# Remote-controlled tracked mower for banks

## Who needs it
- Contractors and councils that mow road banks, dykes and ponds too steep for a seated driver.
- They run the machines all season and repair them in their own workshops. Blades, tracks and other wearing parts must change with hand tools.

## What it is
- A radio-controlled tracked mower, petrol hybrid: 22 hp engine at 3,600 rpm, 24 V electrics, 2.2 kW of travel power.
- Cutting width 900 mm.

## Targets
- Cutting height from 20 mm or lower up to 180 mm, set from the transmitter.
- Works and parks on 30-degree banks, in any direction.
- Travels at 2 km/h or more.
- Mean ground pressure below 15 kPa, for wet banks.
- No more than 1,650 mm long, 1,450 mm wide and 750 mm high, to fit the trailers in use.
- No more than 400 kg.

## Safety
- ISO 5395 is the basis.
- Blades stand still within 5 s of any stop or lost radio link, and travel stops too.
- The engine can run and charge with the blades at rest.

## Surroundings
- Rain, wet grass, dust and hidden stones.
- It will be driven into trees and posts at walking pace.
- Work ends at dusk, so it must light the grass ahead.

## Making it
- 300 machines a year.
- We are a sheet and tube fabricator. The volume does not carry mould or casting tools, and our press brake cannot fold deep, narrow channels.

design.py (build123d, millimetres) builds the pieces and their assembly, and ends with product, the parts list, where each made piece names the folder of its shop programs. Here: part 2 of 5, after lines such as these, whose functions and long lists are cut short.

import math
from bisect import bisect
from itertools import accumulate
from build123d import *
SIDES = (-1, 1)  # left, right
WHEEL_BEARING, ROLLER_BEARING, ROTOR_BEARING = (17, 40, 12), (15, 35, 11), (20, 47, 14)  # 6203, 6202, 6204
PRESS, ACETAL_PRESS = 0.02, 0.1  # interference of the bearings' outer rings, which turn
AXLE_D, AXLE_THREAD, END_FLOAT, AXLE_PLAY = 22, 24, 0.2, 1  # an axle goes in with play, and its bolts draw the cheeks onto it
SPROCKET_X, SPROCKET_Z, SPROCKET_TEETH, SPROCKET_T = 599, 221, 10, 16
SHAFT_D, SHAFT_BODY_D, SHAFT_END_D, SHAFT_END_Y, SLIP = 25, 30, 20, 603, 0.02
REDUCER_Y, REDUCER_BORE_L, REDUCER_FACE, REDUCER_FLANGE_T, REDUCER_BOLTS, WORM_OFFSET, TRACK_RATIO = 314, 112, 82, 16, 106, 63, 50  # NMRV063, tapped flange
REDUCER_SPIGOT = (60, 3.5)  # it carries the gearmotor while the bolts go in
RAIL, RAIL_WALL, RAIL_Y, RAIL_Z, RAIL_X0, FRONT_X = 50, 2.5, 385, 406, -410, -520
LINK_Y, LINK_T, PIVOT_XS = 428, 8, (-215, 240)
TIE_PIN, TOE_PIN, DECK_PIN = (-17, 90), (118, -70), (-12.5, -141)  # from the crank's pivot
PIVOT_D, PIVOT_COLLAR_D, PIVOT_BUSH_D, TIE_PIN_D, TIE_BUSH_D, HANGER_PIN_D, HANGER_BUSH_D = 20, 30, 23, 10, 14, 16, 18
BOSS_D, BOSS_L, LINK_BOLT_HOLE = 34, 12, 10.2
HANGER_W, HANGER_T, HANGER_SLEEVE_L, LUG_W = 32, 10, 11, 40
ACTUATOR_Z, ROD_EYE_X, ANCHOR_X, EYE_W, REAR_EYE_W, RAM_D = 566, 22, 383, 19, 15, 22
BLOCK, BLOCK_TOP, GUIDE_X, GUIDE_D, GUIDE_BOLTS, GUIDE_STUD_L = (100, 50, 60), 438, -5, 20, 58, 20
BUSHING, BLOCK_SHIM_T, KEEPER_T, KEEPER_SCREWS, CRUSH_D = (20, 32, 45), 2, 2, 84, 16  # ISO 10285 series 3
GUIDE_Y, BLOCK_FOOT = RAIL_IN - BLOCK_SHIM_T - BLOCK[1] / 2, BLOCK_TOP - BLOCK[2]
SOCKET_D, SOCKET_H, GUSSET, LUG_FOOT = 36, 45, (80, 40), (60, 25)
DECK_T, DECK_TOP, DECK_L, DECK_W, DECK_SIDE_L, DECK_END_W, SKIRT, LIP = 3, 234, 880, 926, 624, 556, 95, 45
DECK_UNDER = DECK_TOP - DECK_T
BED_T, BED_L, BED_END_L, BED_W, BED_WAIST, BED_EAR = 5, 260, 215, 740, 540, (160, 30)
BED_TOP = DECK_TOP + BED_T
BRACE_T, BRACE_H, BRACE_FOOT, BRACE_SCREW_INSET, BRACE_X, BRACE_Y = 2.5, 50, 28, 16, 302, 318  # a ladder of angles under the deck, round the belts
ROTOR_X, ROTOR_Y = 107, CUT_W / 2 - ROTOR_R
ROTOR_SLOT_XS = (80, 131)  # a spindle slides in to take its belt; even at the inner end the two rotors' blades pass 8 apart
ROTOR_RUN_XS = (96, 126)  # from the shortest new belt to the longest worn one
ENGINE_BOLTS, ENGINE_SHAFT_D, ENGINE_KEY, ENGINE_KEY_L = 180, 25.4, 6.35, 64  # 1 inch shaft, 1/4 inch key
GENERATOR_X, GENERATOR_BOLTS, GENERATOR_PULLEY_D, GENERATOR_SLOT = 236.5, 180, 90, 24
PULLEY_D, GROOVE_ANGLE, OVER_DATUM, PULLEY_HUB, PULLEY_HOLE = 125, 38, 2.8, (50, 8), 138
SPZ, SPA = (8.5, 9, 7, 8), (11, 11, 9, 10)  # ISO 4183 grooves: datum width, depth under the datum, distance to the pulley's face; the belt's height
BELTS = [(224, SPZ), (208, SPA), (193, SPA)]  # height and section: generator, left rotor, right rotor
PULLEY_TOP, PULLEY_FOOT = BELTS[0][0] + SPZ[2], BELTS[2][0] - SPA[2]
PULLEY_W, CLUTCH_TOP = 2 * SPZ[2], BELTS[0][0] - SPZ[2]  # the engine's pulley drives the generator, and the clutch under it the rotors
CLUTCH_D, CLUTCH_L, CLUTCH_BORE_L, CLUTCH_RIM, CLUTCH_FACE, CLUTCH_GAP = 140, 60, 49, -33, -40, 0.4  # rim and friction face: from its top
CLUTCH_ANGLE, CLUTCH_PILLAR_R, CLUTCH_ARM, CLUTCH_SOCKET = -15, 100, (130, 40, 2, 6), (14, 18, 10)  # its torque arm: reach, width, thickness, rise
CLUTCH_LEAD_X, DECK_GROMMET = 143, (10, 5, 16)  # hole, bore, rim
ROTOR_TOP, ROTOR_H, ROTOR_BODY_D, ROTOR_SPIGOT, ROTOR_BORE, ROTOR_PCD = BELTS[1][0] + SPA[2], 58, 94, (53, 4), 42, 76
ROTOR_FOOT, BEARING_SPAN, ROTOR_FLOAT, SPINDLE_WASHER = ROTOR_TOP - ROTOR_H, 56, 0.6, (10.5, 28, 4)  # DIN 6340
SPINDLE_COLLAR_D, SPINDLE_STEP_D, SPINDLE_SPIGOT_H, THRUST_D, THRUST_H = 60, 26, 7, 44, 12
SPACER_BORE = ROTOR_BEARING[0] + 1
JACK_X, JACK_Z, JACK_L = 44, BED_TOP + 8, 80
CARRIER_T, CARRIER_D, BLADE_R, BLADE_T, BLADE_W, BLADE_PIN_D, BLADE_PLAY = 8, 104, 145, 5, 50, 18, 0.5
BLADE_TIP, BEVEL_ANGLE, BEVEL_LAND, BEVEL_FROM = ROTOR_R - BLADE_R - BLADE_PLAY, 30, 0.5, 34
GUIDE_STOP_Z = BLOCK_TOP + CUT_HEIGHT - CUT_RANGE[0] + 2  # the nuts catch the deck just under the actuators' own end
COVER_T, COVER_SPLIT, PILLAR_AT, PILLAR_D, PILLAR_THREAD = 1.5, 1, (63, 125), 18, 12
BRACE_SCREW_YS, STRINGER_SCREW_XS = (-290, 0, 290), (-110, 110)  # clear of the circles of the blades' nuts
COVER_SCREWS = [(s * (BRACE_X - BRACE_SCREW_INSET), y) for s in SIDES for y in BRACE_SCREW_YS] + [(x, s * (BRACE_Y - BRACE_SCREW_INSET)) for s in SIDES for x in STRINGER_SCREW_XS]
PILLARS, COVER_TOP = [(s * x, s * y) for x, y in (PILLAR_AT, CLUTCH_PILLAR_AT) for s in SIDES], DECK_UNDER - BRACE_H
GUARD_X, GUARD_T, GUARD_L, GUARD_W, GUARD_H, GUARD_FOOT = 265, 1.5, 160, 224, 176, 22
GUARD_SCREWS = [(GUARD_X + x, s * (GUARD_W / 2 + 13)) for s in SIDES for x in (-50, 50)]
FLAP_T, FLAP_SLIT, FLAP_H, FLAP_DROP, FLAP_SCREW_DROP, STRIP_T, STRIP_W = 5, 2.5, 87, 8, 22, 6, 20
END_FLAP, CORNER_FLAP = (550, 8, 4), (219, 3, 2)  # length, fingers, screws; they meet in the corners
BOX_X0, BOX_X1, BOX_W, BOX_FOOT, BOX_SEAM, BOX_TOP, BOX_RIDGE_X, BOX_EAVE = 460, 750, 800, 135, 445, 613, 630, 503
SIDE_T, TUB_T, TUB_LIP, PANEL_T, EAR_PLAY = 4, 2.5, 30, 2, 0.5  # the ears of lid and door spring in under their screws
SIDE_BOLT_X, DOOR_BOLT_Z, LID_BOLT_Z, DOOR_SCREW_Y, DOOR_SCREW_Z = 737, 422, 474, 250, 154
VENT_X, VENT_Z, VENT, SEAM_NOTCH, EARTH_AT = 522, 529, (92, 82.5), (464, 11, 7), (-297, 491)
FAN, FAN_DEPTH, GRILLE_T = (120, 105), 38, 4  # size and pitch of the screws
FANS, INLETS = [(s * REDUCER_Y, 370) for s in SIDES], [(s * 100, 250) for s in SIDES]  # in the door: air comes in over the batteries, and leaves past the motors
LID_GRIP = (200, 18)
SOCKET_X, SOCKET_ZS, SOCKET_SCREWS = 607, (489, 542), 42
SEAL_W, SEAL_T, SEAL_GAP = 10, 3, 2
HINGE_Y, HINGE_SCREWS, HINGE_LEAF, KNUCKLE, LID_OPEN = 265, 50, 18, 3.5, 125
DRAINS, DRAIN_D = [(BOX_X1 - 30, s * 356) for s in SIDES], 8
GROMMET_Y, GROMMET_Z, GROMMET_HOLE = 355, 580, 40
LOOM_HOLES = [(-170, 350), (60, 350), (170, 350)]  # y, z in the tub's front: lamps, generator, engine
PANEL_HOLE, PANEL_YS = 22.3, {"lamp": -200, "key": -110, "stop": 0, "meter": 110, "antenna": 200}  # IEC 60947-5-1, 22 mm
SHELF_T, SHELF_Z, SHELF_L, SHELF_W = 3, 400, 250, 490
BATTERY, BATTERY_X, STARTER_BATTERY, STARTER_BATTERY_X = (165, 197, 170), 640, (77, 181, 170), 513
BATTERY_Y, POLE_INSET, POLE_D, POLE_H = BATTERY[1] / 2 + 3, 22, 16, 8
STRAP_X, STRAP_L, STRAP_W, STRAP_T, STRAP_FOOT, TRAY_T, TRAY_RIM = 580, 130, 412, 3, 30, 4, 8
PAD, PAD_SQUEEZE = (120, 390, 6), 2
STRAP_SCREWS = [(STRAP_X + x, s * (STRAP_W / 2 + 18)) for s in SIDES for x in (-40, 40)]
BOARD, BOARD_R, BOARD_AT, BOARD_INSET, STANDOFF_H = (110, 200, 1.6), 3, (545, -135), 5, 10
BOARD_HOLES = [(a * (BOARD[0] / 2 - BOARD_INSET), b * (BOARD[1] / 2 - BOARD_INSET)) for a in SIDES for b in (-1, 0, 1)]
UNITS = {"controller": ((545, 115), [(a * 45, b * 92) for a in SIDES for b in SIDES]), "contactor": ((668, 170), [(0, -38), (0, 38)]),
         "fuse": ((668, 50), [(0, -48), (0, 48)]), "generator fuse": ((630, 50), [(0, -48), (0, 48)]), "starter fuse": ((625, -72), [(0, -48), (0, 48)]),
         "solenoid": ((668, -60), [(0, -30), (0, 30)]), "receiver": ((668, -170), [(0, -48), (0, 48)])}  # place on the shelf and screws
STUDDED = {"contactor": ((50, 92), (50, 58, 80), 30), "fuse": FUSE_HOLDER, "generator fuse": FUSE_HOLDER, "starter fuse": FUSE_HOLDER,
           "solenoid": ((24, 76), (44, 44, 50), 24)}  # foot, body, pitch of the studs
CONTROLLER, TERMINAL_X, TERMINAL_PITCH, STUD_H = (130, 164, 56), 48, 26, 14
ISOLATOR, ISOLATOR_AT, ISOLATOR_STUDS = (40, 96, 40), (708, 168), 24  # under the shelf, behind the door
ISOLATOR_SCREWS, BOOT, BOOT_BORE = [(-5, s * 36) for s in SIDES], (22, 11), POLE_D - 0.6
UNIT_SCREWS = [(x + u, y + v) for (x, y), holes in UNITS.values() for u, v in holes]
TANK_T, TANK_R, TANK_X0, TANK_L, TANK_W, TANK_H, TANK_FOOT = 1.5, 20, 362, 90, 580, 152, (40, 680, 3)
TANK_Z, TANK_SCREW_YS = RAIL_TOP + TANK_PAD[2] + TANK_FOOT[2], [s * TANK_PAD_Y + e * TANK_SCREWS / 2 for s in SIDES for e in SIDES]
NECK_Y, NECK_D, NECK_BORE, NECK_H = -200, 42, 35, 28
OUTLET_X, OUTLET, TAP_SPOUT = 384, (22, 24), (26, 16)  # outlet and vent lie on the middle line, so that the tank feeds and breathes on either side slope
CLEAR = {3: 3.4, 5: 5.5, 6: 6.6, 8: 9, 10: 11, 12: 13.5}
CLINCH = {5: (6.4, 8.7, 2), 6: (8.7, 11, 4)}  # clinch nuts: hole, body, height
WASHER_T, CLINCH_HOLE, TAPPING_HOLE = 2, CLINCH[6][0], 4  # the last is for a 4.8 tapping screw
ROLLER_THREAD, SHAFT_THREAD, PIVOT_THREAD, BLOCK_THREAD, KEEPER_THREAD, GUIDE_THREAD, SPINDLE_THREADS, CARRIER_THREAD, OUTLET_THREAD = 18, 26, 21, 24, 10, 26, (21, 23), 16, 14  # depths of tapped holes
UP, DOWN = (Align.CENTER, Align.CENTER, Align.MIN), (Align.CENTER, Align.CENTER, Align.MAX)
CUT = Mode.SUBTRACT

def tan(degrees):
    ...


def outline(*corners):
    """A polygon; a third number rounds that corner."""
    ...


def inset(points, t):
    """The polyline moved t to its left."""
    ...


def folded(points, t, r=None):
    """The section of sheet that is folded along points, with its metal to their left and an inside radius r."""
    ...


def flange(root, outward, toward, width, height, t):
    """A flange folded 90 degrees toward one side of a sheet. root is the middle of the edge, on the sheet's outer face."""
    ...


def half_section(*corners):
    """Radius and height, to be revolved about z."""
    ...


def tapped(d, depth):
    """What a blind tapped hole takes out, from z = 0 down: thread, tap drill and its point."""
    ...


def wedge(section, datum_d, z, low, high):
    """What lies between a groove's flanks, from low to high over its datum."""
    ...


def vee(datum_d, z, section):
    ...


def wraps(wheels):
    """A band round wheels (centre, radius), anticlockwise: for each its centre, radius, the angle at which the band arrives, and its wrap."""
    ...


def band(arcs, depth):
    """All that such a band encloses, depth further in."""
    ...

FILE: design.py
def make_guide_block():
    (length, width, height), seat, floor = BLOCK, BUSHING[1] / 2, BUSHING[2] + END_FLOAT - BLOCK[2]
    with BuildPart() as p:
        Box(length, width, height, align=DOWN)
        revolve(half_section((0, 0), (0, -height), (seat + 0.5, -height), (seat, 0.5 - height), (seat, floor), (GUIDE_D / 2 + 1, floor), (GUIDE_D / 2 + 1, 0)), Axis.Z, mode=CUT)
        with Locations(Plane.XZ.offset(width / 2)), Locations((0, RAIL_Z - BLOCK_TOP)), GridLocations(GUIDE_BOLTS, 0, 2, 1):
            add(tapped(10, BLOCK_THREAD), mode=CUT)
        with Locations(Pos(0, 0, -height) * Rot(180, 0, 0)), GridLocations(KEEPER_SCREWS, 0, 2, 1):
            add(tapped(5, KEEPER_THREAD), mode=CUT)
    return p.part


def make_bushing_keeper():
    with BuildPart() as p:
        with BuildSketch():
            RectangleRounded(BLOCK[0] - 2, BLOCK[1] - 6, 5)
            Circle(GUIDE_D / 2 + 2, mode=CUT)
            with GridLocations(KEEPER_SCREWS, 0, 2, 1):
                Circle(CLEAR[5] / 2, mode=CUT)
        extrude(amount=-KEEPER_T)
    return p.part


def make_block_shim():
    """Cut from 1 to 3 thick, and chosen so that the two blocks stand as far apart as the welded deck's rods."""
    with BuildPart() as p:
        with BuildSketch():
            RectangleRounded(BLOCK[0], 34, 3)
            with GridLocations(GUIDE_BOLTS, 0, 2, 1):
                Circle(CLEAR[10] / 2, mode=CUT)
        extrude(amount=BLOCK_SHIM_T)
    return p.part


GUIDE_RELIEF, GUIDE_LEAD = (9.4, 3), (1, 3)  # the ball bushing goes on over the lead-in


def make_guide_rod():
    r, stop = (GUIDE_D - SLIP) / 2, GUIDE_STOP_Z - BED_TOP
    (neck, relief), top = GUIDE_RELIEF, GUIDE_STOP_Z - BED_TOP + GUIDE_STUD_L
    with BuildPart() as p:
        revolve(half_section((0, 0), (r - 1, 0), (r, 1), (r, stop - GUIDE_LEAD[1]), (r - GUIDE_LEAD[0], stop), (neck / 2, stop), (neck / 2, stop + relief),
                             (6, stop + relief), (6, top - 1.3), (4.7, top), (0, top)), Axis.Z)  # M12
        with Locations(Rot(180, 0, 0)):
            add(tapped(10, GUIDE_THREAD), mode=CUT)
    return p.part


def sleeve(bore, outside, length, lead=0.5):
    """A plain ring with chamfered mouths, standing on z = 0."""
    with BuildPart() as p:
        Cylinder(outside / 2, length, align=UP)
        Cylinder(bore / 2, length, align=UP, mode=CUT)
        if lead:
            chamfer(p.edges().filter_by(GeomType.CIRCLE), lead)
    return p.part


def make_guide_socket():
    return sleeve(GUIDE_D, SOCKET_D, SOCKET_H)


def make_socket_gusset():
    """The hangers pull the deck back against each rod, with 1.8 kN at full lift."""
    length, height = GUSSET
    with BuildPart() as p:
        extrude(Plane.XZ * outline((0, 0), (length, 0), (length, 6), (10, height), (0, height)), LINK_T / 2, both=True)
    return p.part


# The actuator is bought. It is drawn about its rear pin, its motor toward +y
BARREL_X0, BARREL_X1, GEAR_CASE_X, ACTUATOR_MOTOR = -245, -131, -29, (-60, 24)


def make_actuator_case():
    x, z = ACTUATOR_MOTOR
    with BuildPart() as p:
        extrude(Plane.XZ * outline((x - 24, -24, 4), (GEAR_CASE_X, -24, 2), (GEAR_CASE_X, 42, 8), (x - 34, 42, 16), (x - 34, 12, 12), (x - 24, 0, 10)), 22, both=True)
        with BuildSketch(Plane.YZ.offset(BARREL_X1)):
            Circle(19)
            with Locations((0, 22)):
                RectangleRounded(32, 44, 4)
        extrude(amount=x - 20 - BARREL_X1)
        with Locations(Plane.XZ.offset(22)), Locations((x, z), (x - 25, z - 2), (x + 25, z + 2)):
            Hole(4, 1.5)
        with Locations(Plane.XZ.offset(20.5)), Locations((x, z)):
            Cylinder(3.4, 1.2, align=UP)
            with PolarLocations(0, 2, angular_range=180):
                Box(4.5, 0.9, 3, mode=CUT)  # the worm's thrust screw
        with Locations(Plane.XZ.offset(16)), Locations((BARREL_X1 + 7, 38), (BARREL_X1 + 20, 38), (BARREL_X1 + 20, 22)):
            Cylinder(3, 3)
            Cylinder(1.3, 2, align=UP, mode=CUT)
    return p.part


def actuator_barrel(start, end):
    with BuildPart() as p:
        with BuildSketch(Plane.YZ.offset(start)):
            Circle(17)
            with Locations((0, 17)):
                RectangleRounded(26, 34, 3)
            Circle(RAM_D / 2 + 0.05, mode=CUT)
        extrude(amount=end - start)
    return p.part


def make_actuator_barrel():
    return actuator_barrel(BARREL_X0, BARREL_X1)


def make_actuator_cap():
    return actuator_barrel(BARREL_X0 - 3, BARREL_X0)


def make_actuator_motor():
    with BuildPart() as p:
        revolve(half_section((0, 0), (33, 0), (33, 12), (30, 12), (30, 92, 5), (14, 92), (14, 97, 2), (0, 97)), Axis.Z)
        with Locations((0, 0, 92)), GridLocations(44, 0, 2, 1):
            Cylinder(3, 4)
    return p.part


def make_actuator_eye():
    with BuildPart() as p:
        with Locations((GEAR_CASE_X, 0, 0)):
            Box(9, 40, 44, align=(Align.MIN, Align.CENTER, Align.CENTER))
        extrude(Plane.XZ * outline((GEAR_CASE_X, -14), (13, -14, 12), (13, 14, 12), (GEAR_CASE_X, 14)), REAR_EYE_W / 2, both=True)
        with Locations(Plane.XZ):
            Cylinder(TIE_PIN_D / 2, EYE_W, mode=CUT)
    return p.part


def make_ram():
    """Drawn about its own eye."""
    with BuildPart() as p:
        with Locations(Plane.YZ.offset(-11)):
            Cylinder(RAM_D / 2, 163, align=UP)
        with Locations((0, -EYE_W / 2 - 2, 0), (0, EYE_W / 2 + 2, 0)):
            Box(44, 4, RAM_D, mode=CUT)
        with Locations(Plane.XZ):
            Cylinder(TIE_PIN_D / 2, RAM_D, mode=CUT)
    return p.part


# ======== Deck and cutter

DECK_PLAN = [(DECK_L / 2, -DECK_END_W / 2), (DECK_L / 2, DECK_END_W / 2), (DECK_SIDE_L / 2, DECK_W / 2), (-DECK_SIDE_L / 2, DECK_W / 2)]
DECK_PLAN += [(-x, -y) for x, y in DECK_PLAN]
ROTORS = [(s * ROTOR_X, s * ROTOR_Y) for s in SIDES]


def deck_wall(k):
    """The outer face of the deck's k-th wall, anticlockwise from the rear: origin at the middle of its top, y up, z outward."""
    a, b = Vector(DECK_PLAN[k]), Vector(DECK_PLAN[(k + 1) % 8])
    return Plane((a + b) / 2, x_dir=b - a, z_dir=(b - a).cross(Vector(0, 0, 1)))


FLAP_WALLS = [(k, CORNER_FLAP if k % 2 else END_FLAP) for k in (0, 4, 1, 3, 5, 7)]


def flap_screws(flap):
    length, _, count = flap
    return [(length * ((k + 0.5) / count - 0.5), -FLAP_SCREW_DROP) for k in range(count)]


def rotor_slots(near, far, width):
    with BuildSketch() as s:
        with Locations(*[(side * (near + far) / 2, side * ROTOR_Y) for side in SIDES]):
            SlotCenterToCenter(far - near, width)
    return s.sketch


def engine_bed_holes():
    """The holes that deck and engine bed share."""
    with BuildSketch() as s:
        Circle(30)
        with GridLocations(ENGINE_BOLTS, ENGINE_BOLTS, 2, 2):
            Circle(CLEAR[10] / 2)
        with Locations(*[(GUIDE_X, side * GUIDE_Y) for side in SIDES]):
            Circle(CLEAR[10] / 2)
        add(rotor_slots(*ROTOR_SLOT_XS, ROTOR_BEARING[0] + 0.5))
    return s.sketch


def make_deck():
    roots = inset([DECK_PLAN[-1], *DECK_PLAN, *DECK_PLAN[:2]], 2 * DECK_T)[1:-1]
    with BuildPart() as p:
        extrude(outline(*roots[:8]), -DECK_T)
        for k, (a, b) in enumerate(zip(roots, roots[1:])):
            add(flange((Vector(a) + Vector(b)) / 2, deck_wall(k).z_dir, (0, 0, -1), math.dist(a, b) - 2, SKIRT if k % 4 == 2 else LIP, DECK_T))
        for k, flap in FLAP_WALLS:
            with Locations(deck_wall(k)), Locations(*flap_screws(flap)):
                Cylinder(CLEAR[6] / 2, 3 * DECK_T, mode=CUT)
        with BuildSketch():
            add(engine_bed_holes())
            Circle(PULLEY_HOLE / 2)
            with Locations((CLUTCH_LEAD_X, 0)):
                Circle(DECK_GROMMET[0] / 2)
            with Locations((GENERATOR_X, 0)):
                SlotCenterToCenter(GENERATOR_SLOT, GENERATOR_PULLEY_D + 10)
                with GridLocations(0, GENERATOR_BOLTS, 1, 2):
                    SlotCenterToCenter(GENERATOR_SLOT, CLEAR[10])  # the generator slides to tension its belt
            with Locations(*GUARD_SCREWS):
                Circle(CLINCH_HOLE / 2)
            with Locations(*[(x + DECK_PIN[0], s * LINK_Y) for s in SIDES for x in PIVOT_XS]):
                Rectangle(LUG_W + 0.6, LINK_T + 0.6)
        extrude(amount=-DECK_T, mode=CUT)
    return p.part


def make_engine_bed():
    ear, side = BED_EAR  # round a spindle's slot
    half = [(BED_END_L / 2, -BED_W / 2, 8), (BED_L / 2, -BED_WAIST / 2, 20), (BED_L / 2, ROTOR_Y - 3 * side, 20), (ear, ROTOR_Y - side, 20), (ear, ROTOR_Y + side, 20), (BED_END_L / 2, BED_W / 2, 8)]
    with BuildPart() as p:
        with BuildSketch():
            add(outline(*half, *[(-x, -y, r) for x, y, r in half]))
            add(engine_bed_holes(), mode=CUT)
        extrude(amount=BED_T)
    return p.part


def make_deck_brace():
    """It runs from skirt to skirt, and carries the engine's weight out to the lugs. Its outer face is x = 0."""
    half = DECK_W / 2 - DECK_T
    with BuildPart() as p:
        extrude(Plane.XZ * folded([(-BRACE_FOOT, -BRACE_H), (0, -BRACE_H), (0, 0)], BRACE_T), half, both=True)
        chamfer(p.edges().filter_by(Axis.X).group_by(Axis.Z)[-1], DECK_T + 1)
        with Locations(*[(-BRACE_SCREW_INSET, y, -BRACE_H) for y in BRACE_SCREW_YS]):
            Cylinder(CLINCH_HOLE / 2, 3 * BRACE_T, mode=CUT)
    return p.part


def make_deck_stringer():
    """It lies between the braces, under a guide rod's socket, and takes the rod's bending moment. Its outer face is y = 0."""
    with BuildPart() as p:
        extrude(Plane.YZ * folded([(-BRACE_FOOT, -BRACE_H), (0, -BRACE_H), (0, 0)], BRACE_T), BRACE_X - BRACE_T, both=True)
        with Locations((0, 0, -BRACE_H)), GridLocations(2 * BRACE_X, 0, 2, 1):
            Box(2 * BRACE_FOOT + 2, 3 * BRACE_FOOT, 6 * BRACE_T, mode=CUT)
        with Locations(*[(x, -BRACE_SCREW_INSET, -BRACE_H) for x in STRINGER_SCREW_XS]):
            Cylinder(CLINCH_HOLE / 2, 3 * BRACE_T, mode=CUT)
    return p.part


def make_cover_pillar():
    with BuildPart() as p:
        Cylinder(PILLAR_D / 2, BRACE_H, align=DOWN)
        with Locations(Pos(0, 0, -BRACE_H) * Rot(180, 0, 0)):
            add(tapped(6, PILLAR_THREAD), mode=CUT)
    return p.part


def make_deck_lug():
    """It comes up through a slot, and its long foot is welded under the deck and, at +x, to a brace."""
    under, (back, height), reach = DECK_UNDER - RAIL_Z - DECK_PIN[1], LUG_FOOT, BRACE_X - BRACE_T - PIVOT_XS[1] - DECK_PIN[0]
    with BuildPart() as p:
        with BuildSketch(Plane.XZ):
            add(outline((-LUG_W / 2, under - height), (reach, under - height), (reach, under), (LUG_W / 2, under), (LUG_W / 2, 18, 16),
                        (-LUG_W / 2, 18, 16), (-LUG_W / 2, under), (-back, under), (-back, under - 6)))
            Circle(LINK_BOLT_HOLE / 2, mode=CUT)
        extrude(amount=LINK_T / 2, both=True)
    return p.part


def make_jack_lug():
    foot = BED_TOP - JACK_Z
    with BuildPart() as p:
        with BuildSketch(Plane.YZ):
            add(outline((-16, foot), (16, foot), (16, 8, 6), (-16, 8, 6)))
            Circle(6 / 2, mode=CUT)  # M6
        extrude(amount=LINK_T / 2, both=True)
    return p.part


def make_thrust_collar():
    return sleeve(CLEAR[12], THRUST_D, THRUST_H)


def make_bearing_spacer():
    return sleeve(SPACER_BORE, SPINDLE_STEP_D, BEARING_SPAN - 2 * ROTOR_BEARING[2], lead=0)


def make_spindle():
    """It hangs from the deck's underside, z = 0, and does not turn."""
    r, step = (ROTOR_BEARING[0] - SLIP) / 2, ROTOR_TOP - DECK_UNDER
    end = step - BEARING_SPAN + 0.5
    with BuildPart() as p:
        revolve(half_section((0, end), (r - 0.6, end), (r, end + 0.6), (r, step), (SPINDLE_STEP_D / 2, step), (SPINDLE_STEP_D / 2, step + 3), (SPINDLE_COLLAR_D / 2, step + 3),
                             (SPINDLE_COLLAR_D / 2, 0), (r, 0), (r, SPINDLE_SPIGOT_H - 0.6), (r - 0.6, SPINDLE_SPIGOT_H), (0, SPINDLE_SPIGOT_H)), Axis.Z)
        with Locations((0, 0, SPINDLE_SPIGOT_H)):
            add(tapped(12, SPINDLE_THREADS[0]), mode=CUT)
        with Locations(Pos(0, 0, end) * Rot(180, 0, 0)):
            add(tapped(10, SPINDLE_THREADS[1]), mode=CUT)
    return p.part


def make_rotor_hub():
    """Pulley and bearing housing in one, its top at z = 0. Either rotor uses one of the two grooves.
    The lower bearing locates it; the upper one's seat is deeper than its ring goes."""
    rim, body, seat, width = PULLEY_D / 2 + OVER_DATUM, ROTOR_BODY_D / 2, (ROTOR_BEARING[1] - PRESS) / 2, ROTOR_BEARING[2]
    under, spigot, end = PULLEY_FOOT - ROTOR_TOP, ROTOR_SPIGOT[0] / 2, -ROTOR_H - ROTOR_SPIGOT[1]
    with BuildPart() as p:
        revolve(half_section((seat + 0.6, 0), (rim, 0), (rim, under), (body, under), (body, -ROTOR_H), (spigot, -ROTOR_H), (spigot, end + 0.6), (spigot - 0.6, end), (seat + 0.6, end), (seat, end + 0.6),
                             (seat, width - BEARING_SPAN), (ROTOR_BORE / 2, width - BEARING_SPAN), (ROTOR_BORE / 2, -width - ROTOR_FLOAT), (seat, -width - ROTOR_FLOAT), (seat, -0.6)), Axis.Z)
        for z, section in BELTS[1:]:
            revolve(vee(PULLEY_D, z - ROTOR_TOP, section), Axis.Z, mode=CUT)
        with Locations(Pos(0, 0, -ROTOR_H) * Rot(180, 0, 0)), PolarLocations(ROTOR_PCD / 2, 4, start_angle=45):
            add(tapped(8, CARRIER_THREAD), mode=CUT)
    return p.part


ENGINE_KEYWAY_TO = ENGINE_SHAFT_D / 2 + 2.9


def make_engine_pulley():
    """It drives the generator whenever the engine runs. The top of its rim is z = 0, and its hub bears on the shaft's shoulder."""
    (z, section), (hub_d, hub_h) = BELTS[0], PULLEY_HUB
    with BuildPart() as p:
        Cylinder(PULLEY_D / 2 + OVER_DATUM, PULLEY_W, align=DOWN)
        Cylinder(hub_d / 2, hub_h, align=UP)
        Hole(ENGINE_SHAFT_D / 2)
        bore, hub, rim = p.edges().filter_by(GeomType.CIRCLE).group_by(SortBy.RADIUS)
        chamfer(rim, 0.6)
        chamfer(bore + hub.sort_by(Axis.Z)[-1:], 1)
        revolve(vee(PULLEY_D, z - PULLEY_TOP, section), Axis.Z, mode=CUT)
        Box(ENGINE_KEYWAY_TO, ENGINE_KEY, 2 * PULLEY_W, align=(Align.MIN, Align.CENTER, Align.CENTER), mode=CUT)
    return p.part


# The blades' clutch-brake is bought. Its coil draws the pulley's armature down onto the rotor; without current, leaf springs press it up against the field's brake ring.
# It is drawn engaged, from its hub's top face, without coil, springs and bearings
def make_clutch_rotor():
    bore, face, end = ENGINE_SHAFT_D / 2, CLUTCH_FACE, -CLUTCH_BORE_L
    with BuildPart() as p:
        revolve(half_section((bore, 0), (22, 0), (22, -3), (17.5, -3), (17.5, CLUTCH_RIM), (22, CLUTCH_RIM), (22, face), (64, face), (64, face - 10), (58, face - 16), (38, face - 16),
                             (38, face - 3), (20, face - 3), (20, end + 2), (22, end + 2), (22, end), (bore, end)), Axis.Z)
        chamfer(p.edges().filter_by(GeomType.CIRCLE).sort_by(SortBy.RADIUS)[:2], 1)
        Box(ENGINE_KEYWAY_TO, ENGINE_KEY, CLUTCH_BORE_L, align=(Align.MIN, Align.CENTER, Align.MAX), mode=CUT)
    return p.part


def make_clutch_pulley():
    rim, under, back = PULLEY_D / 2 + OVER_DATUM, CLUTCH_RIM + 1, CLUTCH_RIM - CLUTCH_ARM[2] - CLUTCH_GAP
    with BuildPart() as p:
        revolve(half_section((17.53, -3.1), (23, -3.1), (23, -1), (29, -1), (29, under + 6), (47, under + 6), (47, -1), (rim, -1), (rim, under), (54, under), (54, back), (66, back), (66, CLUTCH_FACE), (23, CLUTCH_FACE),
                             (23, CLUTCH_RIM + 0.1), (17.53, CLUTCH_RIM + 0.1)), Axis.Z)
        for z, section in BELTS[1:]:
            revolve(vee(PULLEY_D, z - CLUTCH_TOP, section), Axis.Z, mode=CUT)
    return p.part


def make_clutch_field():
    """It rides on the rotor's hub and shuts out the grass. The slot of its arm lies loosely round a pillar, which takes the brake's torque."""
    (reach, width, t, rise), r, foot, boss, recess = CLUTCH_ARM, CLUTCH_D / 2, -CLUTCH_L, CLUTCH_FACE - 3.1, 2.1 - CLUTCH_BORE_L
    ring = CLUTCH_RIM - t
    with BuildPart() as p:
        revolve(half_section((23, foot), (r - 9, foot), (r, foot + 9), (r, CLUTCH_RIM), (56, CLUTCH_RIM), (56, ring), (r - 3, ring), (r - 3, foot + 9.5), (r - 9.5, foot + 3), (37, foot + 3),
                             (37, boss), (20.03, boss), (20.03, recess), (23, recess)), Axis.Z)
        extrude(Plane.XZ * folded([(r - 6, ring), (r + rise, ring), (r + 2 * rise, ring + rise), (reach, ring + rise)], t), width / 2, both=True)
        with BuildSketch(Plane.XY.offset(ring)), Locations((CLUTCH_PILLAR_R, 0)):
            SlotCenterToCenter(4, PILLAR_D + 2)
        extrude(amount=rise + t, mode=CUT)
        with Locations((reach, 0, CLUTCH_RIM + rise)):
            Box(*CLUTCH_SOCKET, align=(Align.MAX, Align.CENTER, Align.MIN))  # the coil's sealed two-pole socket
    return p.part


def make_deck_grommet():
    hole, bore, rim = (d / 2 for d in DECK_GROMMET)
    with BuildPart() as p:
        revolve(half_section((bore, -DECK_T - 2), (hole, -DECK_T - 2), (hole + 0.7, -DECK_T), (hole, -DECK_T), (hole, 0), (rim, 0), (rim, 2, 1), (bore, 2)), Axis.Z)
    return p.part


def make_belt(centres, driven_d, section):
    """A belt from the engine's axis, along +x. An XPA bears 9 kW on these pulleys, and a rotor takes 6."""
    path, height = band(wraps([((0, 0), PULLEY_D / 2), ((centres, 0), driven_d / 2)]), 0).wire(), section[3]
    with BuildPart() as p:
        sweep(wedge((section[0] - 0.04,), PULLEY_D, 0, -0.75 * height, 0.25 * height).rotate(Axis.Z, 180), path)
    return p.part


def make_carrier():
    with BuildPart() as p:
        with BuildSketch():
            for s in SIDES:
                add(band(wraps([((0, 0), CARRIER_D / 2), ((s * BLADE_R, 0), BLADE_W / 2)]), 0))
            Circle(ROTOR_SPIGOT[0] / 2 + 0.15, mode=CUT)
            with PolarLocations(ROTOR_PCD / 2, 4, start_angle=45):
                Circle(CLEAR[8] / 2, mode=CUT)
            with GridLocations(2 * BLADE_R, 0, 2, 1):
                Circle(12.2 / 2, mode=CUT)
        extrude(amount=-CARRIER_T)
    return p.part


def make_blade():
    """It is flat, and swings right round under the carrier when it strikes a stone. Its edge leads toward -y, and its tip is an arc about the bolt."""
    half, neck = BLADE_W / 2, BLADE_W / 2 - 6
    with BuildPart() as p:
        with BuildSketch():
            add(outline((-half, -neck, 18), (BEVEL_FROM - 10, -neck, 5), (BEVEL_FROM, -half), (BLADE_TIP + 1, -half), (BLADE_TIP + 1, neck), (-half, neck, 18)))
            Circle(BLADE_TIP, mode=Mode.INTERSECT)
            Circle(BLADE_PIN_D / 2 + BLADE_PLAY, mode=CUT)
        extrude(amount=BLADE_T)
        bevel = outline((-half, BEVEL_LAND), (-half + BLADE_T / tan(BEVEL_ANGLE), BLADE_T + BEVEL_LAND), (-half, BLADE_T + BEVEL_LAND))
        extrude(Plane.YZ * bevel, BLADE_TIP + 1, both=True, mode=CUT)
    return p.part

def make_belt_cover():
    """The rear one of two like halves. They part round the clutch and through the rotors' slots, which the pulleys' rims overhang, and slide out over the cutters."""
    lean = BRACE_Y * PILLAR_AT[0] / PILLAR_AT[1]
    with BuildPart() as p:
        with BuildSketch():
            add(outline((COVER_SPLIT / 2 - lean, -BRACE_Y, 3), (BRACE_X, -BRACE_Y, 5), (BRACE_X, BRACE_Y, 5), (COVER_SPLIT / 2 + lean, BRACE_Y, 3)))
            add(rotor_slots(*ROTOR_RUN_XS, ROTOR_BODY_D + 6), mode=CUT)
            with Locations((-CLUTCH_D / 2, 0)):
                SlotCenterToCenter(CLUTCH_D, CLUTCH_D + 4, mode=CUT)
            with Locations(*COVER_SCREWS, *PILLARS):
                Circle(CLEAR[6] / 2, mode=CUT)
        extrude(amount=-COVER_T)
    return p.part


def make_generator_guard():
    side = GUARD_W / 2
    section = [(side + GUARD_FOOT, GUARD_T), (side, GUARD_T), (side, GUARD_H), (-side, GUARD_H), (-side, GUARD_T), (-side - GUARD_FOOT, GUARD_T)]
    with BuildPart() as p:
        extrude(Plane.YZ * folded(section, GUARD_T), GUARD_L / 2, both=True)
        with BuildSketch(Plane.XZ):
            with Locations((0, 102)), GridLocations(15, 44, 9, 3):
                SlotOverall(24, 6, rotation=90)
        extrude(amount=GUARD_W, both=True, mode=CUT)
        with Locations(*[(x - GUARD_X, y) for x, y in GUARD_SCREWS]):
            Cylinder(CLEAR[6] / 2, 3 * GUARD_T, mode=CUT)
    return p.part


def rubber_flap(flap):
    length, fingers, _ = flap
    with BuildPart() as p:
        with BuildSketch():
            with Locations((0, -FLAP_DROP - FLAP_H / 2)):
                RectangleRounded(length, FLAP_H, 3)
            with Locations((0, -FLAP_DROP - FLAP_H)), GridLocations(length / fingers, 0, fingers - 1, 1):
                SlotOverall(2 * (SKIRT - LIP), FLAP_SLIT, rotation=90, mode=CUT)
            with Locations(*flap_screws(flap)):
                Circle(CLEAR[6] / 2, mode=CUT)
        extrude(amount=FLAP_T)
    return p.part


def flap_strip(flap):
    with BuildPart() as p:
        with BuildSketch():
            with Locations((0, -FLAP_SCREW_DROP)):
                RectangleRounded(flap[0] - 10, STRIP_W, 3)
            with Locations(*flap_screws(flap)):
                Circle(6 / 2, mode=CUT)  # M6
        extrude(amount=STRIP_T)
    return p.part


def make_end_flap():
    return rubber_flap(END_FLAP)


def make_corner_flap():
    return rubber_flap(CORNER_FLAP)


def make_end_strip():
    return flap_strip(END_FLAP)


def make_corner_strip():
    return flap_strip(CORNER_FLAP)


# The engine is bought. It is drawn about its shaft, its feet on z = 0
CASE_TOP, COWL_TOP, FAN_D, FILLER, FUEL_PUMP = 186, 314, 205, (101, -140), (18, -130, 238)
CRANK_SHOULDER, CRANK_END = PULLEY_TOP + PULLEY_HUB[1] - BED_TOP, CLUTCH_TOP - CLUTCH_BORE_L + 1 - BED_TOP
ENGINE_KEY_Z = (CRANK_SHOULDER + CRANK_END) / 2


def make_engine_block():
    with BuildPart() as p:
        with GridLocations(ENGINE_BOLTS, ENGINE_BOLTS, 2, 2):
            Cylinder(15, 50, align=UP)
        for z, length, width in ((8, 205, 200), (55, 240, 236)):
            with BuildSketch(Plane.XY.offset(z)), Locations((12, 0)):
                RectangleRounded(length, width, 55)
        loft()  # sump
        with BuildSketch(Plane.XY.offset(55)), Locations((12, 0)):
            RectangleRounded(256, 252, 50)
        extrude(amount=14)  # its joint flange
        with BuildSketch(Plane.XY.offset(69)), Locations((12, 0)):
            RectangleRounded(240, 236, 45)
        extrude(amount=CASE_TOP - 69)
        with Locations(*[(x, s * 118, 125) for s in SIDES for x in (-50, 45, 80)]):
            Box(10, 14, 112)  # ribs
        with Locations((-160, 0, 122)):
            Cylinder(52, 150, rotation=(0, 90, 0))
            with GridLocations(11, 0, 9, 1):
                Box(3, 150, 124)  # cooling fins
        with Locations((-240, 0, 122)):
            Box(56, 140, 116)  # head
        extrude(Plane.YZ.offset(-268) * outline((-55, 78, 18), (55, 78, 18), (55, 166, 18), (-55, 166, 18)), 42, dir=(-1, 0, 0), taper=8)  # valve cover
        with Locations(Plane.YZ.offset(-268)), Locations((0, 122)), GridLocations(122, 70, 2, 2):
            Cylinder(8, 14, align=DOWN)
            Cylinder(5.5, 20, align=DOWN)  # its bolts
        with Locations(Plane.XZ.offset(118)):
            with Locations((-10, 110)):
                Box(96, 44, 20, align=UP)  # throttle plate
            with Locations((52, 110)):
                Box(14, 42, 26, align=UP)  # its cable clamp
                with GridLocations(0, 25, 1, 2):
                    Cylinder(4.5, 31, align=UP)
        with Locations(Plane.XZ.offset(138)), Locations((-35, 108), (24, 104)):
            Hole(6, 5)
        with BuildSketch(Plane.XZ.offset(130)), Locations((-50, 26)):
            RectangleRounded(46, 24, 7)
        extrude(amount=-38, mode=CUT)  # pocket in the sump
        with Locations((-205, -105, 140)):
            Box(60, 70, 56)  # carburettor
        with Locations((*FILLER, 60)):
            Box(30, 50, 30, align=(Align.CENTER, Align.MIN, Align.MIN))
            Cylinder(15, 30, align=UP)
        with GridLocations(ENGINE_BOLTS, ENGINE_BOLTS, 2, 2):
            Cylinder(5, 28, align=UP, mode=CUT)
        Cylinder(16.03, CASE_TOP, align=UP, mode=CUT)
        with Locations((0, 0, 120)):
            Cylinder(85, 90.2, mode=CUT)
    return p.part


def make_crankshaft():
    r = (ENGINE_SHAFT_D - SLIP) / 2
    with BuildPart() as p:
        revolve(half_section((0, CRANK_END), (r, CRANK_END), (r, CRANK_SHOULDER), (16, CRANK_SHOULDER), (16, 75), (70, 75), (70, 165), (16, 165), (16, CASE_TOP + 20),
                             (92, CASE_TOP + 20), (92, CASE_TOP + 65), (0, CASE_TOP + 65)), Axis.Z)
        with Locations((0, 0, CASE_TOP + 65)), PolarLocations(70, 12):
            Box(44, 3, 45, align=UP)  # fan on the flywheel
        with Locations((0, 0, CRANK_END)):
            Cylinder(5, 30, align=UP, mode=CUT)
        with BuildSketch(Plane.YZ.offset(ENGINE_KEYWAY_TO - 0.2 - ENGINE_KEY)), Locations((0, ENGINE_KEY_Z)):
            SlotOverall(ENGINE_KEY_L, ENGINE_KEY, rotation=90)
        extrude(amount=ENGINE_KEY, mode=CUT)
    return p.part


def make_engine_cowl():
    def plan(z, shrink, nose):
        return Plane.XY.offset(z) * band(wraps([((0, 0), 136 - shrink), ((nose + 85, -45), 85 - shrink), ((nose + 85, 45), 85 - shrink)][::-1]), 0)

    with BuildPart() as p:
        loft([plan(CASE_TOP, 0, -290), plan(CASE_TOP + 60, 0, -290), plan(CASE_TOP + 90, 5, -280), plan(CASE_TOP + 108, 14, -262), plan(CASE_TOP + 117, 30, -245)])
        with Locations((0, 0, CASE_TOP + 100)):
            Cone(120, FAN_D / 2 + 3, COWL_TOP - CASE_TOP - 100, align=UP)
        with BuildPart() as air_box:
            with Locations((-160, -150, CASE_TOP)):
                Box(190, 100, 84, align=UP)
            fillet(air_box.edges().filter_by(Axis.Z), 30)
            fillet(air_box.edges().group_by(Axis.Z)[-1], 16)
        with Locations(Plane(FUEL_PUMP, z_dir=(0, -1, 0))):
            Cylinder(17, 32, align=UP)  # fuel pump
            Cylinder(6, 38, align=UP)
            with Locations((28, -2)):
                Box(24, 30, 24)  # its bracket
            with PolarLocations(13, 4, start_angle=45):
                Cylinder(2, 34, align=UP)
        with Locations(Plane.XZ.offset(100)), Locations((-56, 222), (18, 206), (76, 224)):
            Cylinder(10, 36, align=UP)
            Cylinder(6, 41, align=UP)  # the cowl's screws
        with Locations((0, 0, CASE_TOP)):
            Cylinder(97, COWL_TOP, align=UP, mode=CUT)
    return p.part


def make_fan_screen():
    r = FAN_D / 2
    with BuildPart() as p:
        revolve(half_section((r - 4, 0), (r, 0), (r, 19, 5), (0, 22), (0, 19), (r - 4, 16)), Axis.Z)
        with Locations((0, 0, 8)), PolarLocations(r - 2, 48):
            Box(10, 7, 11, mode=CUT)
        with Locations((0, 0, 20)), PolarLocations(66, 24):
            Box(52, 5, 10, mode=CUT)
    return p.part


def make_filler_tube():
    return sleeve(16, 22, 190, lead=0)


def make_oil_cap():
    with BuildPart() as p:
        revolve(half_section((0, 0), (22, 0), (22, 22, 5), (0, 25)), Axis.Z)
        with PolarLocations(23, 10):
            Cylinder(3, 50, mode=CUT)
        with Locations((0, 0, 24)):
            Box(28, 5, 6)
    return p.part


def make_starter():
    with BuildPart() as p:
        revolve(half_section((0, 0), (34, 0, 6), (34, 100), (24, 108), (24, 126), (0, 126)), Axis.Z)
    return p.part


def make_silencer():
    with BuildPart() as p:
        Cylinder(50, 200, rotation=(0, 90, 0))
        fillet(p.edges().filter_by(GeomType.CIRCLE), 12)
        with Locations(Plane.XZ.shift_origin((-20, 0, 15))):
            Cylinder(15, 100, align=UP)
        with Locations(Plane.YZ.offset(-100)):
            Cylinder(13, 30, align=DOWN)
            Cylinder(11, 30, align=DOWN, mode=CUT)
    return p.part


def make_generator():
    with BuildPart() as p:
        with BuildSketch():
            Circle(70)
            SlotCenterToCenter(GENERATOR_BOLTS, 30, rotation=90)
            with GridLocations(0, GENERATOR_BOLTS, 1, 2):
                Circle(5, mode=CUT)
        extrude(amount=16)
        revolve(half_section((0, 16), (66, 16), (66, 150, 12), (0, 150)), Axis.Z)
        with Locations((0, 0, 80)), PolarLocations(66, 18):
            Box(8, 8, 90, mode=CUT)
        revolve(half_section((0, 0), (10.03, 0), (10.03, 29.9), (41, 29.9), (41, 110.1), (10.03, 110.1), (10.03, 132), (0, 132)), Axis.Z, mode=CUT)
    return p.part


def make_generator_rotor():
    r, z, edge = GENERATOR_PULLEY_D / 2 + OVER_DATUM, BELTS[0][0] - DECK_TOP, SPZ[2]
    with BuildPart() as p:
        revolve(half_section((0, z - edge), (r, z - edge), (r, z + edge), (10, z + edge), (10, 30), (40, 30), (40, 110), (10, 110), (10, 130), (0, 130)), Axis.Z)
        revolve(vee(GENERATOR_PULLEY_D, z, SPZ), Axis.Z, mode=CUT)
    return p.part


# ======== Rear box and tank

BOX_SIDE, BOX_INSIDE, BOX_END = BOX_W / 2, BOX_W / 2 - SIDE_T, BOX_X1 - PANEL_T
LID_SECTION = [(BOX_X1, BOX_SEAM + 1), (BOX_X1, BOX_EAVE), (BOX_RIDGE_X, BOX_TOP), (BOX_X0, BOX_TOP)]
SLOPE = Vector(BOX_X1 - BOX_RIDGE_X, 0, BOX_EAVE - BOX_TOP)
PANEL = Plane(Vector(BOX_RIDGE_X, 0, BOX_TOP) + SLOPE / 2, x_dir=(0, 1, 0), z_dir=(-SLOPE.Z, 0, SLOPE.X))
HINGE_YS = [s * HINGE_Y + k * HINGE_SCREWS / 2 for s in SIDES for k in SIDES]


def make_box_side():
    with BuildPart() as p:
        with BuildSketch(Plane.XZ):
            add(outline((BOX_X0, BOX_FOOT, 5), (BOX_END, BOX_FOOT, 5), (BOX_END, BOX_SEAM), (BOX_X0, BOX_SEAM)))
            with Locations((SPROCKET_X, SPROCKET_Z)):
                Circle(REDUCER_SPIGOT[0] / 2 + 0.15, mode=CUT)
                with GridLocations(REDUCER_BOLTS, REDUCER_BOLTS, 2, 2):
                    Circle(CLEAR[10] / 2, mode=CUT)
            with Locations((SIDE_BOLT_X, DOOR_BOLT_Z)):
                Circle(CLINCH_HOLE / 2, mode=CUT)
            with Locations((SEAM_NOTCH[0], BOX_SEAM)):
                Rectangle(*SEAM_NOTCH[1:], align=(Align.MIN, Align.MAX), mode=CUT)
        extrude(amount=SIDE_T / 2, both=True)
    return p.part


def make_box_tub():
    with BuildPart() as p:
        extrude(Plane.XZ * folded([(BOX_X0, BOX_SEAM), (BOX_X0, BOX_FOOT), (BOX_X1, BOX_FOOT), (BOX_X1, BOX_FOOT + TUB_LIP)], TUB_T), BOX_INSIDE, both=True)
        with Locations(Plane.YZ.offset(BOX_X0)), Locations(*LOOM_HOLES):
            Cylinder(GROMMET_HOLE / 2, 3 * TUB_T, mode=CUT)
        with Locations(Plane.YZ.offset(BOX_X1)), Locations(*[(s * DOOR_SCREW_Y, DOOR_SCREW_Z) for s in SIDES]):
            Cylinder(CLINCH_HOLE / 2, 3 * TUB_T, mode=CUT)
        with Locations(Plane.XY.offset(BOX_FOOT)):
            with Locations(*STRAP_SCREWS):
                Cylinder(CLEAR[6] / 2, 3 * TUB_T, mode=CUT)
            with Locations(*DRAINS):
                Cylinder(DRAIN_D / 2, 3 * TUB_T, mode=CUT)
    return p.part


BOX_STAY = (LINK_T, 170, 40)


def make_box_stay():
    with BuildPart() as p:
        with BuildSketch(Plane.YZ):
            RectangleRounded(*BOX_STAY[1:], 2)
        extrude(amount=-BOX_STAY[0])
    return p.part


def make_upper_box():
    t, back = PANEL_T, BOX_END - PANEL_T
    _, eave, ridge, _ = inset(LID_SECTION, t + SEAL_GAP)
    with BuildPart() as p:
        extrude(Plane.XY.offset(BOX_SEAM) * folded([(back, BOX_SIDE), (BOX_X0, BOX_SIDE), (BOX_X0, -BOX_SIDE), (back, -BOX_SIDE)], t), BOX_TOP - BOX_SEAM)
        extrude(Plane.XZ * outline((BOX_X0 - 1, BOX_SEAM), (back, BOX_SEAM), eave, (*ridge, t), (BOX_X0 - 1, ridge[1])), BOX_W, both=True, mode=Mode.INTERSECT)
        with BuildSketch(Plane.XZ):
            with Locations((VENT_X, VENT_Z)):
                Circle(VENT[0] / 2 - 3)
                with GridLocations(VENT[1], VENT[1], 2, 2):
                    Circle(TAPPING_HOLE / 2)
            with Locations((SIDE_BOLT_X, LID_BOLT_Z)):
                Circle(CLINCH_HOLE / 2)
        extrude(amount=BOX_W, both=True, mode=CUT)
        with BuildSketch(Plane.XZ):
            with Locations(*[(SOCKET_X, z) for z in SOCKET_ZS]):
                Circle(10.5)
                with GridLocations(SOCKET_SCREWS, 0, 2, 1):
                    Circle(1.2)
        extrude(amount=BOX_W, mode=CUT)
        with BuildSketch(Plane.YZ.offset(BOX_X0)):
            with Locations(*[(s * GROMMET_Y, GROMMET_Z) for s in SIDES]):
                Circle(GROMMET_HOLE / 2)
            with Locations(*[(y, BOX_TOP - HINGE_LEAF) for y in HINGE_YS]):
                Circle(TAPPING_HOLE / 2)
            with Locations(EARTH_AT):
                Circle(CLEAR[5] / 2)
        extrude(amount=t, mode=CUT)
    return p.part


def make_lid():
    t, low, high = PANEL_T, BOX_SEAM + 4, BOX_EAVE - 6
    with BuildPart() as p:
        extrude(Plane.XZ * folded(LID_SECTION, t), BOX_SIDE, both=True)
        with Locations(*[(BOX_X1, s * BOX_SIDE, BOX_SEAM) for s in SIDES]):
            Box(20, 2 * (t - EAR_PLAY), 2 * (high + 2 - BOX_SEAM), mode=CUT)
        for s in SIDES:
            add(flange((BOX_X1, s * (BOX_SIDE - t + EAR_PLAY), (low + high) / 2), (0, s, 0), (-1, 0, 0), high - low, 26, t))
        fillet(p.edges().filter_by(Axis.Y).filter_by_position(Axis.X, BOX_X1 - 27, BOX_X1 - 25), 6)
        with Locations((BOX_X1, 0, BOX_SEAM + 1)):
            Box(20, LID_GRIP[0] + 4 * t, 8 * t, mode=CUT)
        with Locations((BOX_X1, 0, BOX_SEAM + 1 + 2 * t)):
            Box(t, LID_GRIP[0], 2 * t, align=(Align.MAX, Align.CENTER, Align.MIN))
        add(flange((BOX_X1 - t, 0, BOX_SEAM + 1 + 2 * t), (0, 0, -1), (1, 0, 0), LID_GRIP[0], LID_GRIP[1] + t, t))  # the lip to lift it by
        with Locations(Plane.XZ.shift_origin((SIDE_BOLT_X, 0, LID_BOLT_Z))):
            Cylinder(CLEAR[6] / 2, 2 * BOX_W, mode=CUT)
        with Locations(PANEL), Locations(*[(y, 0) for y in PANEL_YS.values()]):
            Cylinder(PANEL_HOLE / 2, 3 * t, mode=CUT)
        with Locations(*[(BOX_X0 + HINGE_LEAF, y, BOX_TOP) for y in HINGE_YS]):
            Cylinder(TAPPING_HOLE / 2, 3 * t, mode=CUT)
    return p.part


def make_lid_seal():
    """Foam tape under the lid, which the box's top edges press into."""
    _, eave, ridge, front = inset(LID_SECTION, PANEL_T)
    start = Vector(eave) + (Vector(ridge) - Vector(eave)).normalized() * SEAL_T
    with BuildPart() as p:
        extrude(Plane.XZ * folded([(start.X, start.Y), ridge, front], SEAL_T, 0.5), BOX_SIDE, both=True)
        with Locations((BOX_X0 + SEAL_W, 0, BOX_TOP)):
            Box(BOX_X1, BOX_W - 2 * SEAL_W, BOX_TOP, align=(Align.MIN, Align.CENTER, Align.CENTER), mode=CUT)
    return p.part


def make_door():
    t, low, high, face = PANEL_T, 355, BOX_SEAM - 5, BOX_X1 + PANEL_T
    with BuildPart() as p:
        extrude(Plane.YZ.offset(BOX_X1) * outline(*[(s * (BOX_SIDE - t + EAR_PLAY), z, 2) for s, z in ((-1, BOX_FOOT + 5), (1, BOX_FOOT + 5), (1, BOX_SEAM - 1), (-1, BOX_SEAM - 1))]), t, dir=(1, 0, 0))
        for s in SIDES:
            add(flange((face, s * (BOX_SIDE - t + EAR_PLAY), (low + high) / 2), (0, s, 0), (-1, 0, 0), high - low, 28, t))
        extrude(Plane.XZ * outline((face - 28, high + 1), (face - 28, high - 34), (face - 12, low), (face - 40, low)), BOX_W, both=True, mode=CUT)
        fillet(p.edges().filter_by(Axis.Y).filter_by_position(Axis.X, face - 29, face - 11), 6)
        with Locations(Plane.XZ.shift_origin((SIDE_BOLT_X, 0, DOOR_BOLT_Z))):
            Cylinder(CLEAR[6] / 2, 2 * BOX_W, mode=CUT)
        with BuildSketch(Plane.YZ.offset(face)):
            with Locations(*[(s * DOOR_SCREW_Y, DOOR_SCREW_Z) for s in SIDES]):
                Circle(CLEAR[6] / 2)
            for places, screw_hole in ((FANS, CLEAR[5]), (INLETS, TAPPING_HOLE)):
                with Locations(*places):
                    Circle(FAN[0] / 2 - 3)
                    with GridLocations(FAN[1], FAN[1], 2, 2):
                        Circle(screw_hole / 2)
        extrude(amount=-t, mode=CUT)
    return p.part


SHELF_X = BOX_X0 + TUB_T


def make_shelf():
    side = SHELF_W / 2
    with BuildPart() as p:
        extrude(Plane.YZ * folded([(side, -60), (side, 0), (-side, 0), (-side, -60)], SHELF_T), SHELF_L, dir=(1, 0, 0))
        extrude(Plane.XZ * outline((40, -60), (SHELF_L, -60), (SHELF_L, -22)), SHELF_W, both=True, mode=CUT)
        with Locations(*[(x - SHELF_X, y) for x, y in UNIT_SCREWS]):
            Cylinder(CLINCH[5][0] / 2, 3 * SHELF_T, mode=CUT)
        with Locations((BOARD_AT[0] - SHELF_X, BOARD_AT[1])), Locations(*BOARD_HOLES):
            Cylinder(3 / 2, 3 * SHELF_T, mode=CUT)  # M3
        with Locations((ISOLATOR_AT[0] - SHELF_X, ISOLATOR_AT[1])), Locations(*ISOLATOR_SCREWS):
            Cylinder(CLEAR[5] / 2, 3 * SHELF_T, mode=CUT)
    return p.part


def make_battery_tray():
    """A frame that the three batteries stand in."""
    front, back = STARTER_BATTERY_X - STARTER_BATTERY[0] / 2, BATTERY_X + BATTERY[0] / 2
    with BuildPart() as p:
        with BuildSketch():
            with Locations(((front + back) / 2, 0)):
                RectangleRounded(back - front + 2 * TRAY_RIM, STRAP_W + 2 * STRAP_FOOT, 8)
            for x, y, size in (*[(BATTERY_X, s * BATTERY_Y, BATTERY) for s in SIDES], (STARTER_BATTERY_X, 0, STARTER_BATTERY)):
                with Locations((x, y)):
                    RectangleRounded(size[0] + 1, size[1] + 1, 4, mode=CUT)
            with Locations(*STRAP_SCREWS):
                Circle(CLEAR[6] / 2, mode=CUT)
        extrude(amount=TRAY_T)
    return p.part


def make_battery_strap():
    t, side, top = STRAP_T, STRAP_W / 2, BATTERY[2] + PAD[2] - PAD_SQUEEZE - TRAY_T + STRAP_T
    with BuildPart() as p:
        extrude(Plane.YZ * folded([(side + STRAP_FOOT, t), (side, t), (side, top), (-side, top), (-side, t), (-side - STRAP_FOOT, t)], t), STRAP_L / 2, both=True)
        with Locations(*[(x - STRAP_X, y) for x, y in STRAP_SCREWS]):
            Cylinder(CLINCH_HOLE / 2, 3 * t, mode=CUT)
    return p.part


def make_battery_pad():
    with BuildPart() as p:
        Box(*PAD, align=UP)
    return p.part


def make_relay_board():
    with BuildPart() as p:
        with BuildSketch():
            RectangleRounded(*BOARD[:2], BOARD_R)
            with Locations(*BOARD_HOLES):
                Circle(1.6, mode=CUT)
        extrude(amount=BOARD[2])
    return p.part


# The tank is drawn from the front edge of its bottom.
def make_tank_shell():
    t, side = TANK_T, TANK_W / 2
    with BuildPart() as p:
        extrude(Plane.XY.offset(t) * folded([(TANK_L - t, side), (0, side), (0, -side), (TANK_L - t, -side)], t, TANK_R), TANK_H - 2 * t)
        fillet(p.edges().filter_by(Axis.Y).group_by(Axis.X)[-1], t)
    return p.part


def make_tank_wrap():
    t = TANK_T
    with BuildPart() as p:
        extrude(Plane.XZ * folded([(0, 0), (TANK_L, 0), (TANK_L, TANK_H), (0, TANK_H)], t), TANK_W / 2, both=True)
        fillet(p.edges().filter_by(Axis.Z).group_by(Axis.X)[0], TANK_R + t)
        with Locations((TANK_L / 2, NECK_Y, TANK_H)):
            Cylinder(NECK_BORE / 2, 3 * t, mode=CUT)
        with Locations((OUTLET_X - TANK_X0, 0, 0), (TANK_L / 2, 0, TANK_H)):
            Cylinder(6, 3 * t, mode=CUT)
    return p.part


def make_tank_foot():
    with BuildPart() as p:
        with BuildSketch():
            RectangleRounded(*TANK_FOOT[:2], 5)
            with Locations(*[(0, y) for y in TANK_SCREW_YS]):
                Circle(CLEAR[6] / 2, mode=CUT)
        extrude(amount=TANK_FOOT[2])
    return p.part


NECK_PITCH, NECK_THREAD_L, NECK_RELIEF = 2, 14, (39, 4)


def make_filler_neck():
    r, (neck, relief), start = NECK_D / 2, NECK_RELIEF, NECK_H - NECK_THREAD_L
    with BuildPart() as p:
        revolve(half_section((NECK_BORE / 2, 0), (r, 0), (r, start - relief), (neck / 2, start - relief), (neck / 2, start), (r, start), (r, NECK_H - 1.5), (r - 1.5, NECK_H), (NECK_BORE / 2, NECK_H)), Axis.Z)  # M42 x 2
    return p.part


def make_outlet_boss():
    with BuildPart() as p:
        Cylinder(OUTLET[0] / 2, OUTLET[1], align=UP)
        Cylinder(8.5 / 2, OUTLET[1], align=UP, mode=CUT)
        Cylinder(10 / 2, OUTLET_THREAD, align=UP, mode=CUT)  # M10
    return p.part


def make_fuel_cap():
    with BuildPart() as p:
        revolve(half_section((NECK_D / 2, -12), (31, -12), (31, 8, 5), (0, 10), (0, 0), (NECK_D / 2, 0)), Axis.Z)
        with PolarLocations(33, 12):
            Cylinder(4, 40, mode=CUT)
    return p.part


def make_fuel_tap():
    spout, drop = TAP_SPOUT
    with BuildPart() as p:
        revolve(half_section((0, 12), (5, 12), (5, 0), (10, 0), (10, -24), (0, -24)), Axis.Z)
        with Locations((0, 0, -drop)):
            Cylinder(2.5, 12 + drop, align=UP, mode=CUT)
        with Locations(Plane.XZ.shift_origin((0, 0, -drop))):
            Cylinder(4, spout, align=UP)
            Cylinder(2.5, spout, align=UP, mode=CUT)
        with Locations((0, 0, -26)):
            Box(24, 6, 6)
    return p.part


def make_tank_vent():
    """Its float shuts it when petrol reaches it"""
    with BuildPart() as p:
        add(hexagon(19, 8))
        revolve(half_section((0, -12), (5, -12), (5, 8), (9, 8), (9, 18, 4), (0, 18)), Axis.Z)
        with Locations((0, 0, -12)):
            Cylinder(2, 25, align=UP, mode=CUT)
        with Locations(Plane.YZ.shift_origin((0, 0, 12))):
            Cylinder(1, 10, align=UP, mode=CUT)
    return p.part


def make_battery(size, terminals_x):
    with BuildPart() as p:
        Box(*size, align=UP)
        fillet(p.edges().filter_by(Axis.Z), 5)
        with Locations((terminals_x, 0, size[2])), GridLocations(0, size[1] - 2 * POLE_INSET, 1, 2):
            Cylinder(POLE_D / 2, POLE_H, align=UP)
    return p.part


def make_pole_boot():
    with BuildPart() as p:
        revolve(half_section((BOOT_BORE / 2, 0), (BOOT[0] / 2, 0), (BOOT[0] / 2, BOOT[1], 3), (0, BOOT[1]), (0, POLE_H), (BOOT_BORE / 2, POLE_H)), Axis.Z)
    return p.part


def make_isolator():
    """It hangs from z = 0, with its four studs toward -x and its knob toward the door."""
    length, _, height = ISOLATOR
    with BuildPart() as p:
        Box(*ISOLATOR, align=DOWN)
        fillet(p.edges().filter_by(Axis.X), 4)
        with Locations(Plane.YZ.offset(-length / 2)), Locations((0, -height / 2)), GridLocations(ISOLATOR_STUDS, 0, 4, 1):
            Cylinder(4, STUD_H, align=DOWN)
        with Locations(Plane.YZ.offset(length / 2)), Locations((0, -height / 2)):
            Cylinder(17, 5, align=UP)
            Box(34, 9, 16, align=UP)
        with Locations(*ISOLATOR_SCREWS):
            Hole(5 / 2, 10)  # M5
    return p.part


def shelf_unit(name, foot, body):
    """A bought unit with a screwed foot."""
    with BuildPart() as p:
        with BuildSketch():
            RectangleRounded(*foot, 4)
            with Locations(*UNITS[name][1]):
                Circle(CLEAR[5] / 2, mode=CUT)
        extrude(amount=4)
        with BuildSketch():
            RectangleRounded(*body[:2], 5)
        extrude(amount=body[2])
    return p.part


def make_controller():
    with BuildPart() as p:
        add(shelf_unit("controller", (CONTROLLER[0], 200), CONTROLLER))
        with Locations((-20, 0, CONTROLLER[2])), GridLocations(0, 12, 1, 12):
            Box(90, 8, 30, mode=CUT)
        with Locations((TERMINAL_X, 0, CONTROLLER[2])), GridLocations(0, TERMINAL_PITCH, 1, 6):
            Cylinder(6, POLE_H, align=UP)  # left motor, minus, plus, right motor
    return p.part


def make_studded(name):
    foot, body, studs = STUDDED[name]
    with BuildPart() as p:
        add(shelf_unit(name, foot, body))
        with Locations((0, 0, body[2])), GridLocations(0, studs, 1, 2):
            Cylinder(4, STUD_H, align=UP)
    return p.part
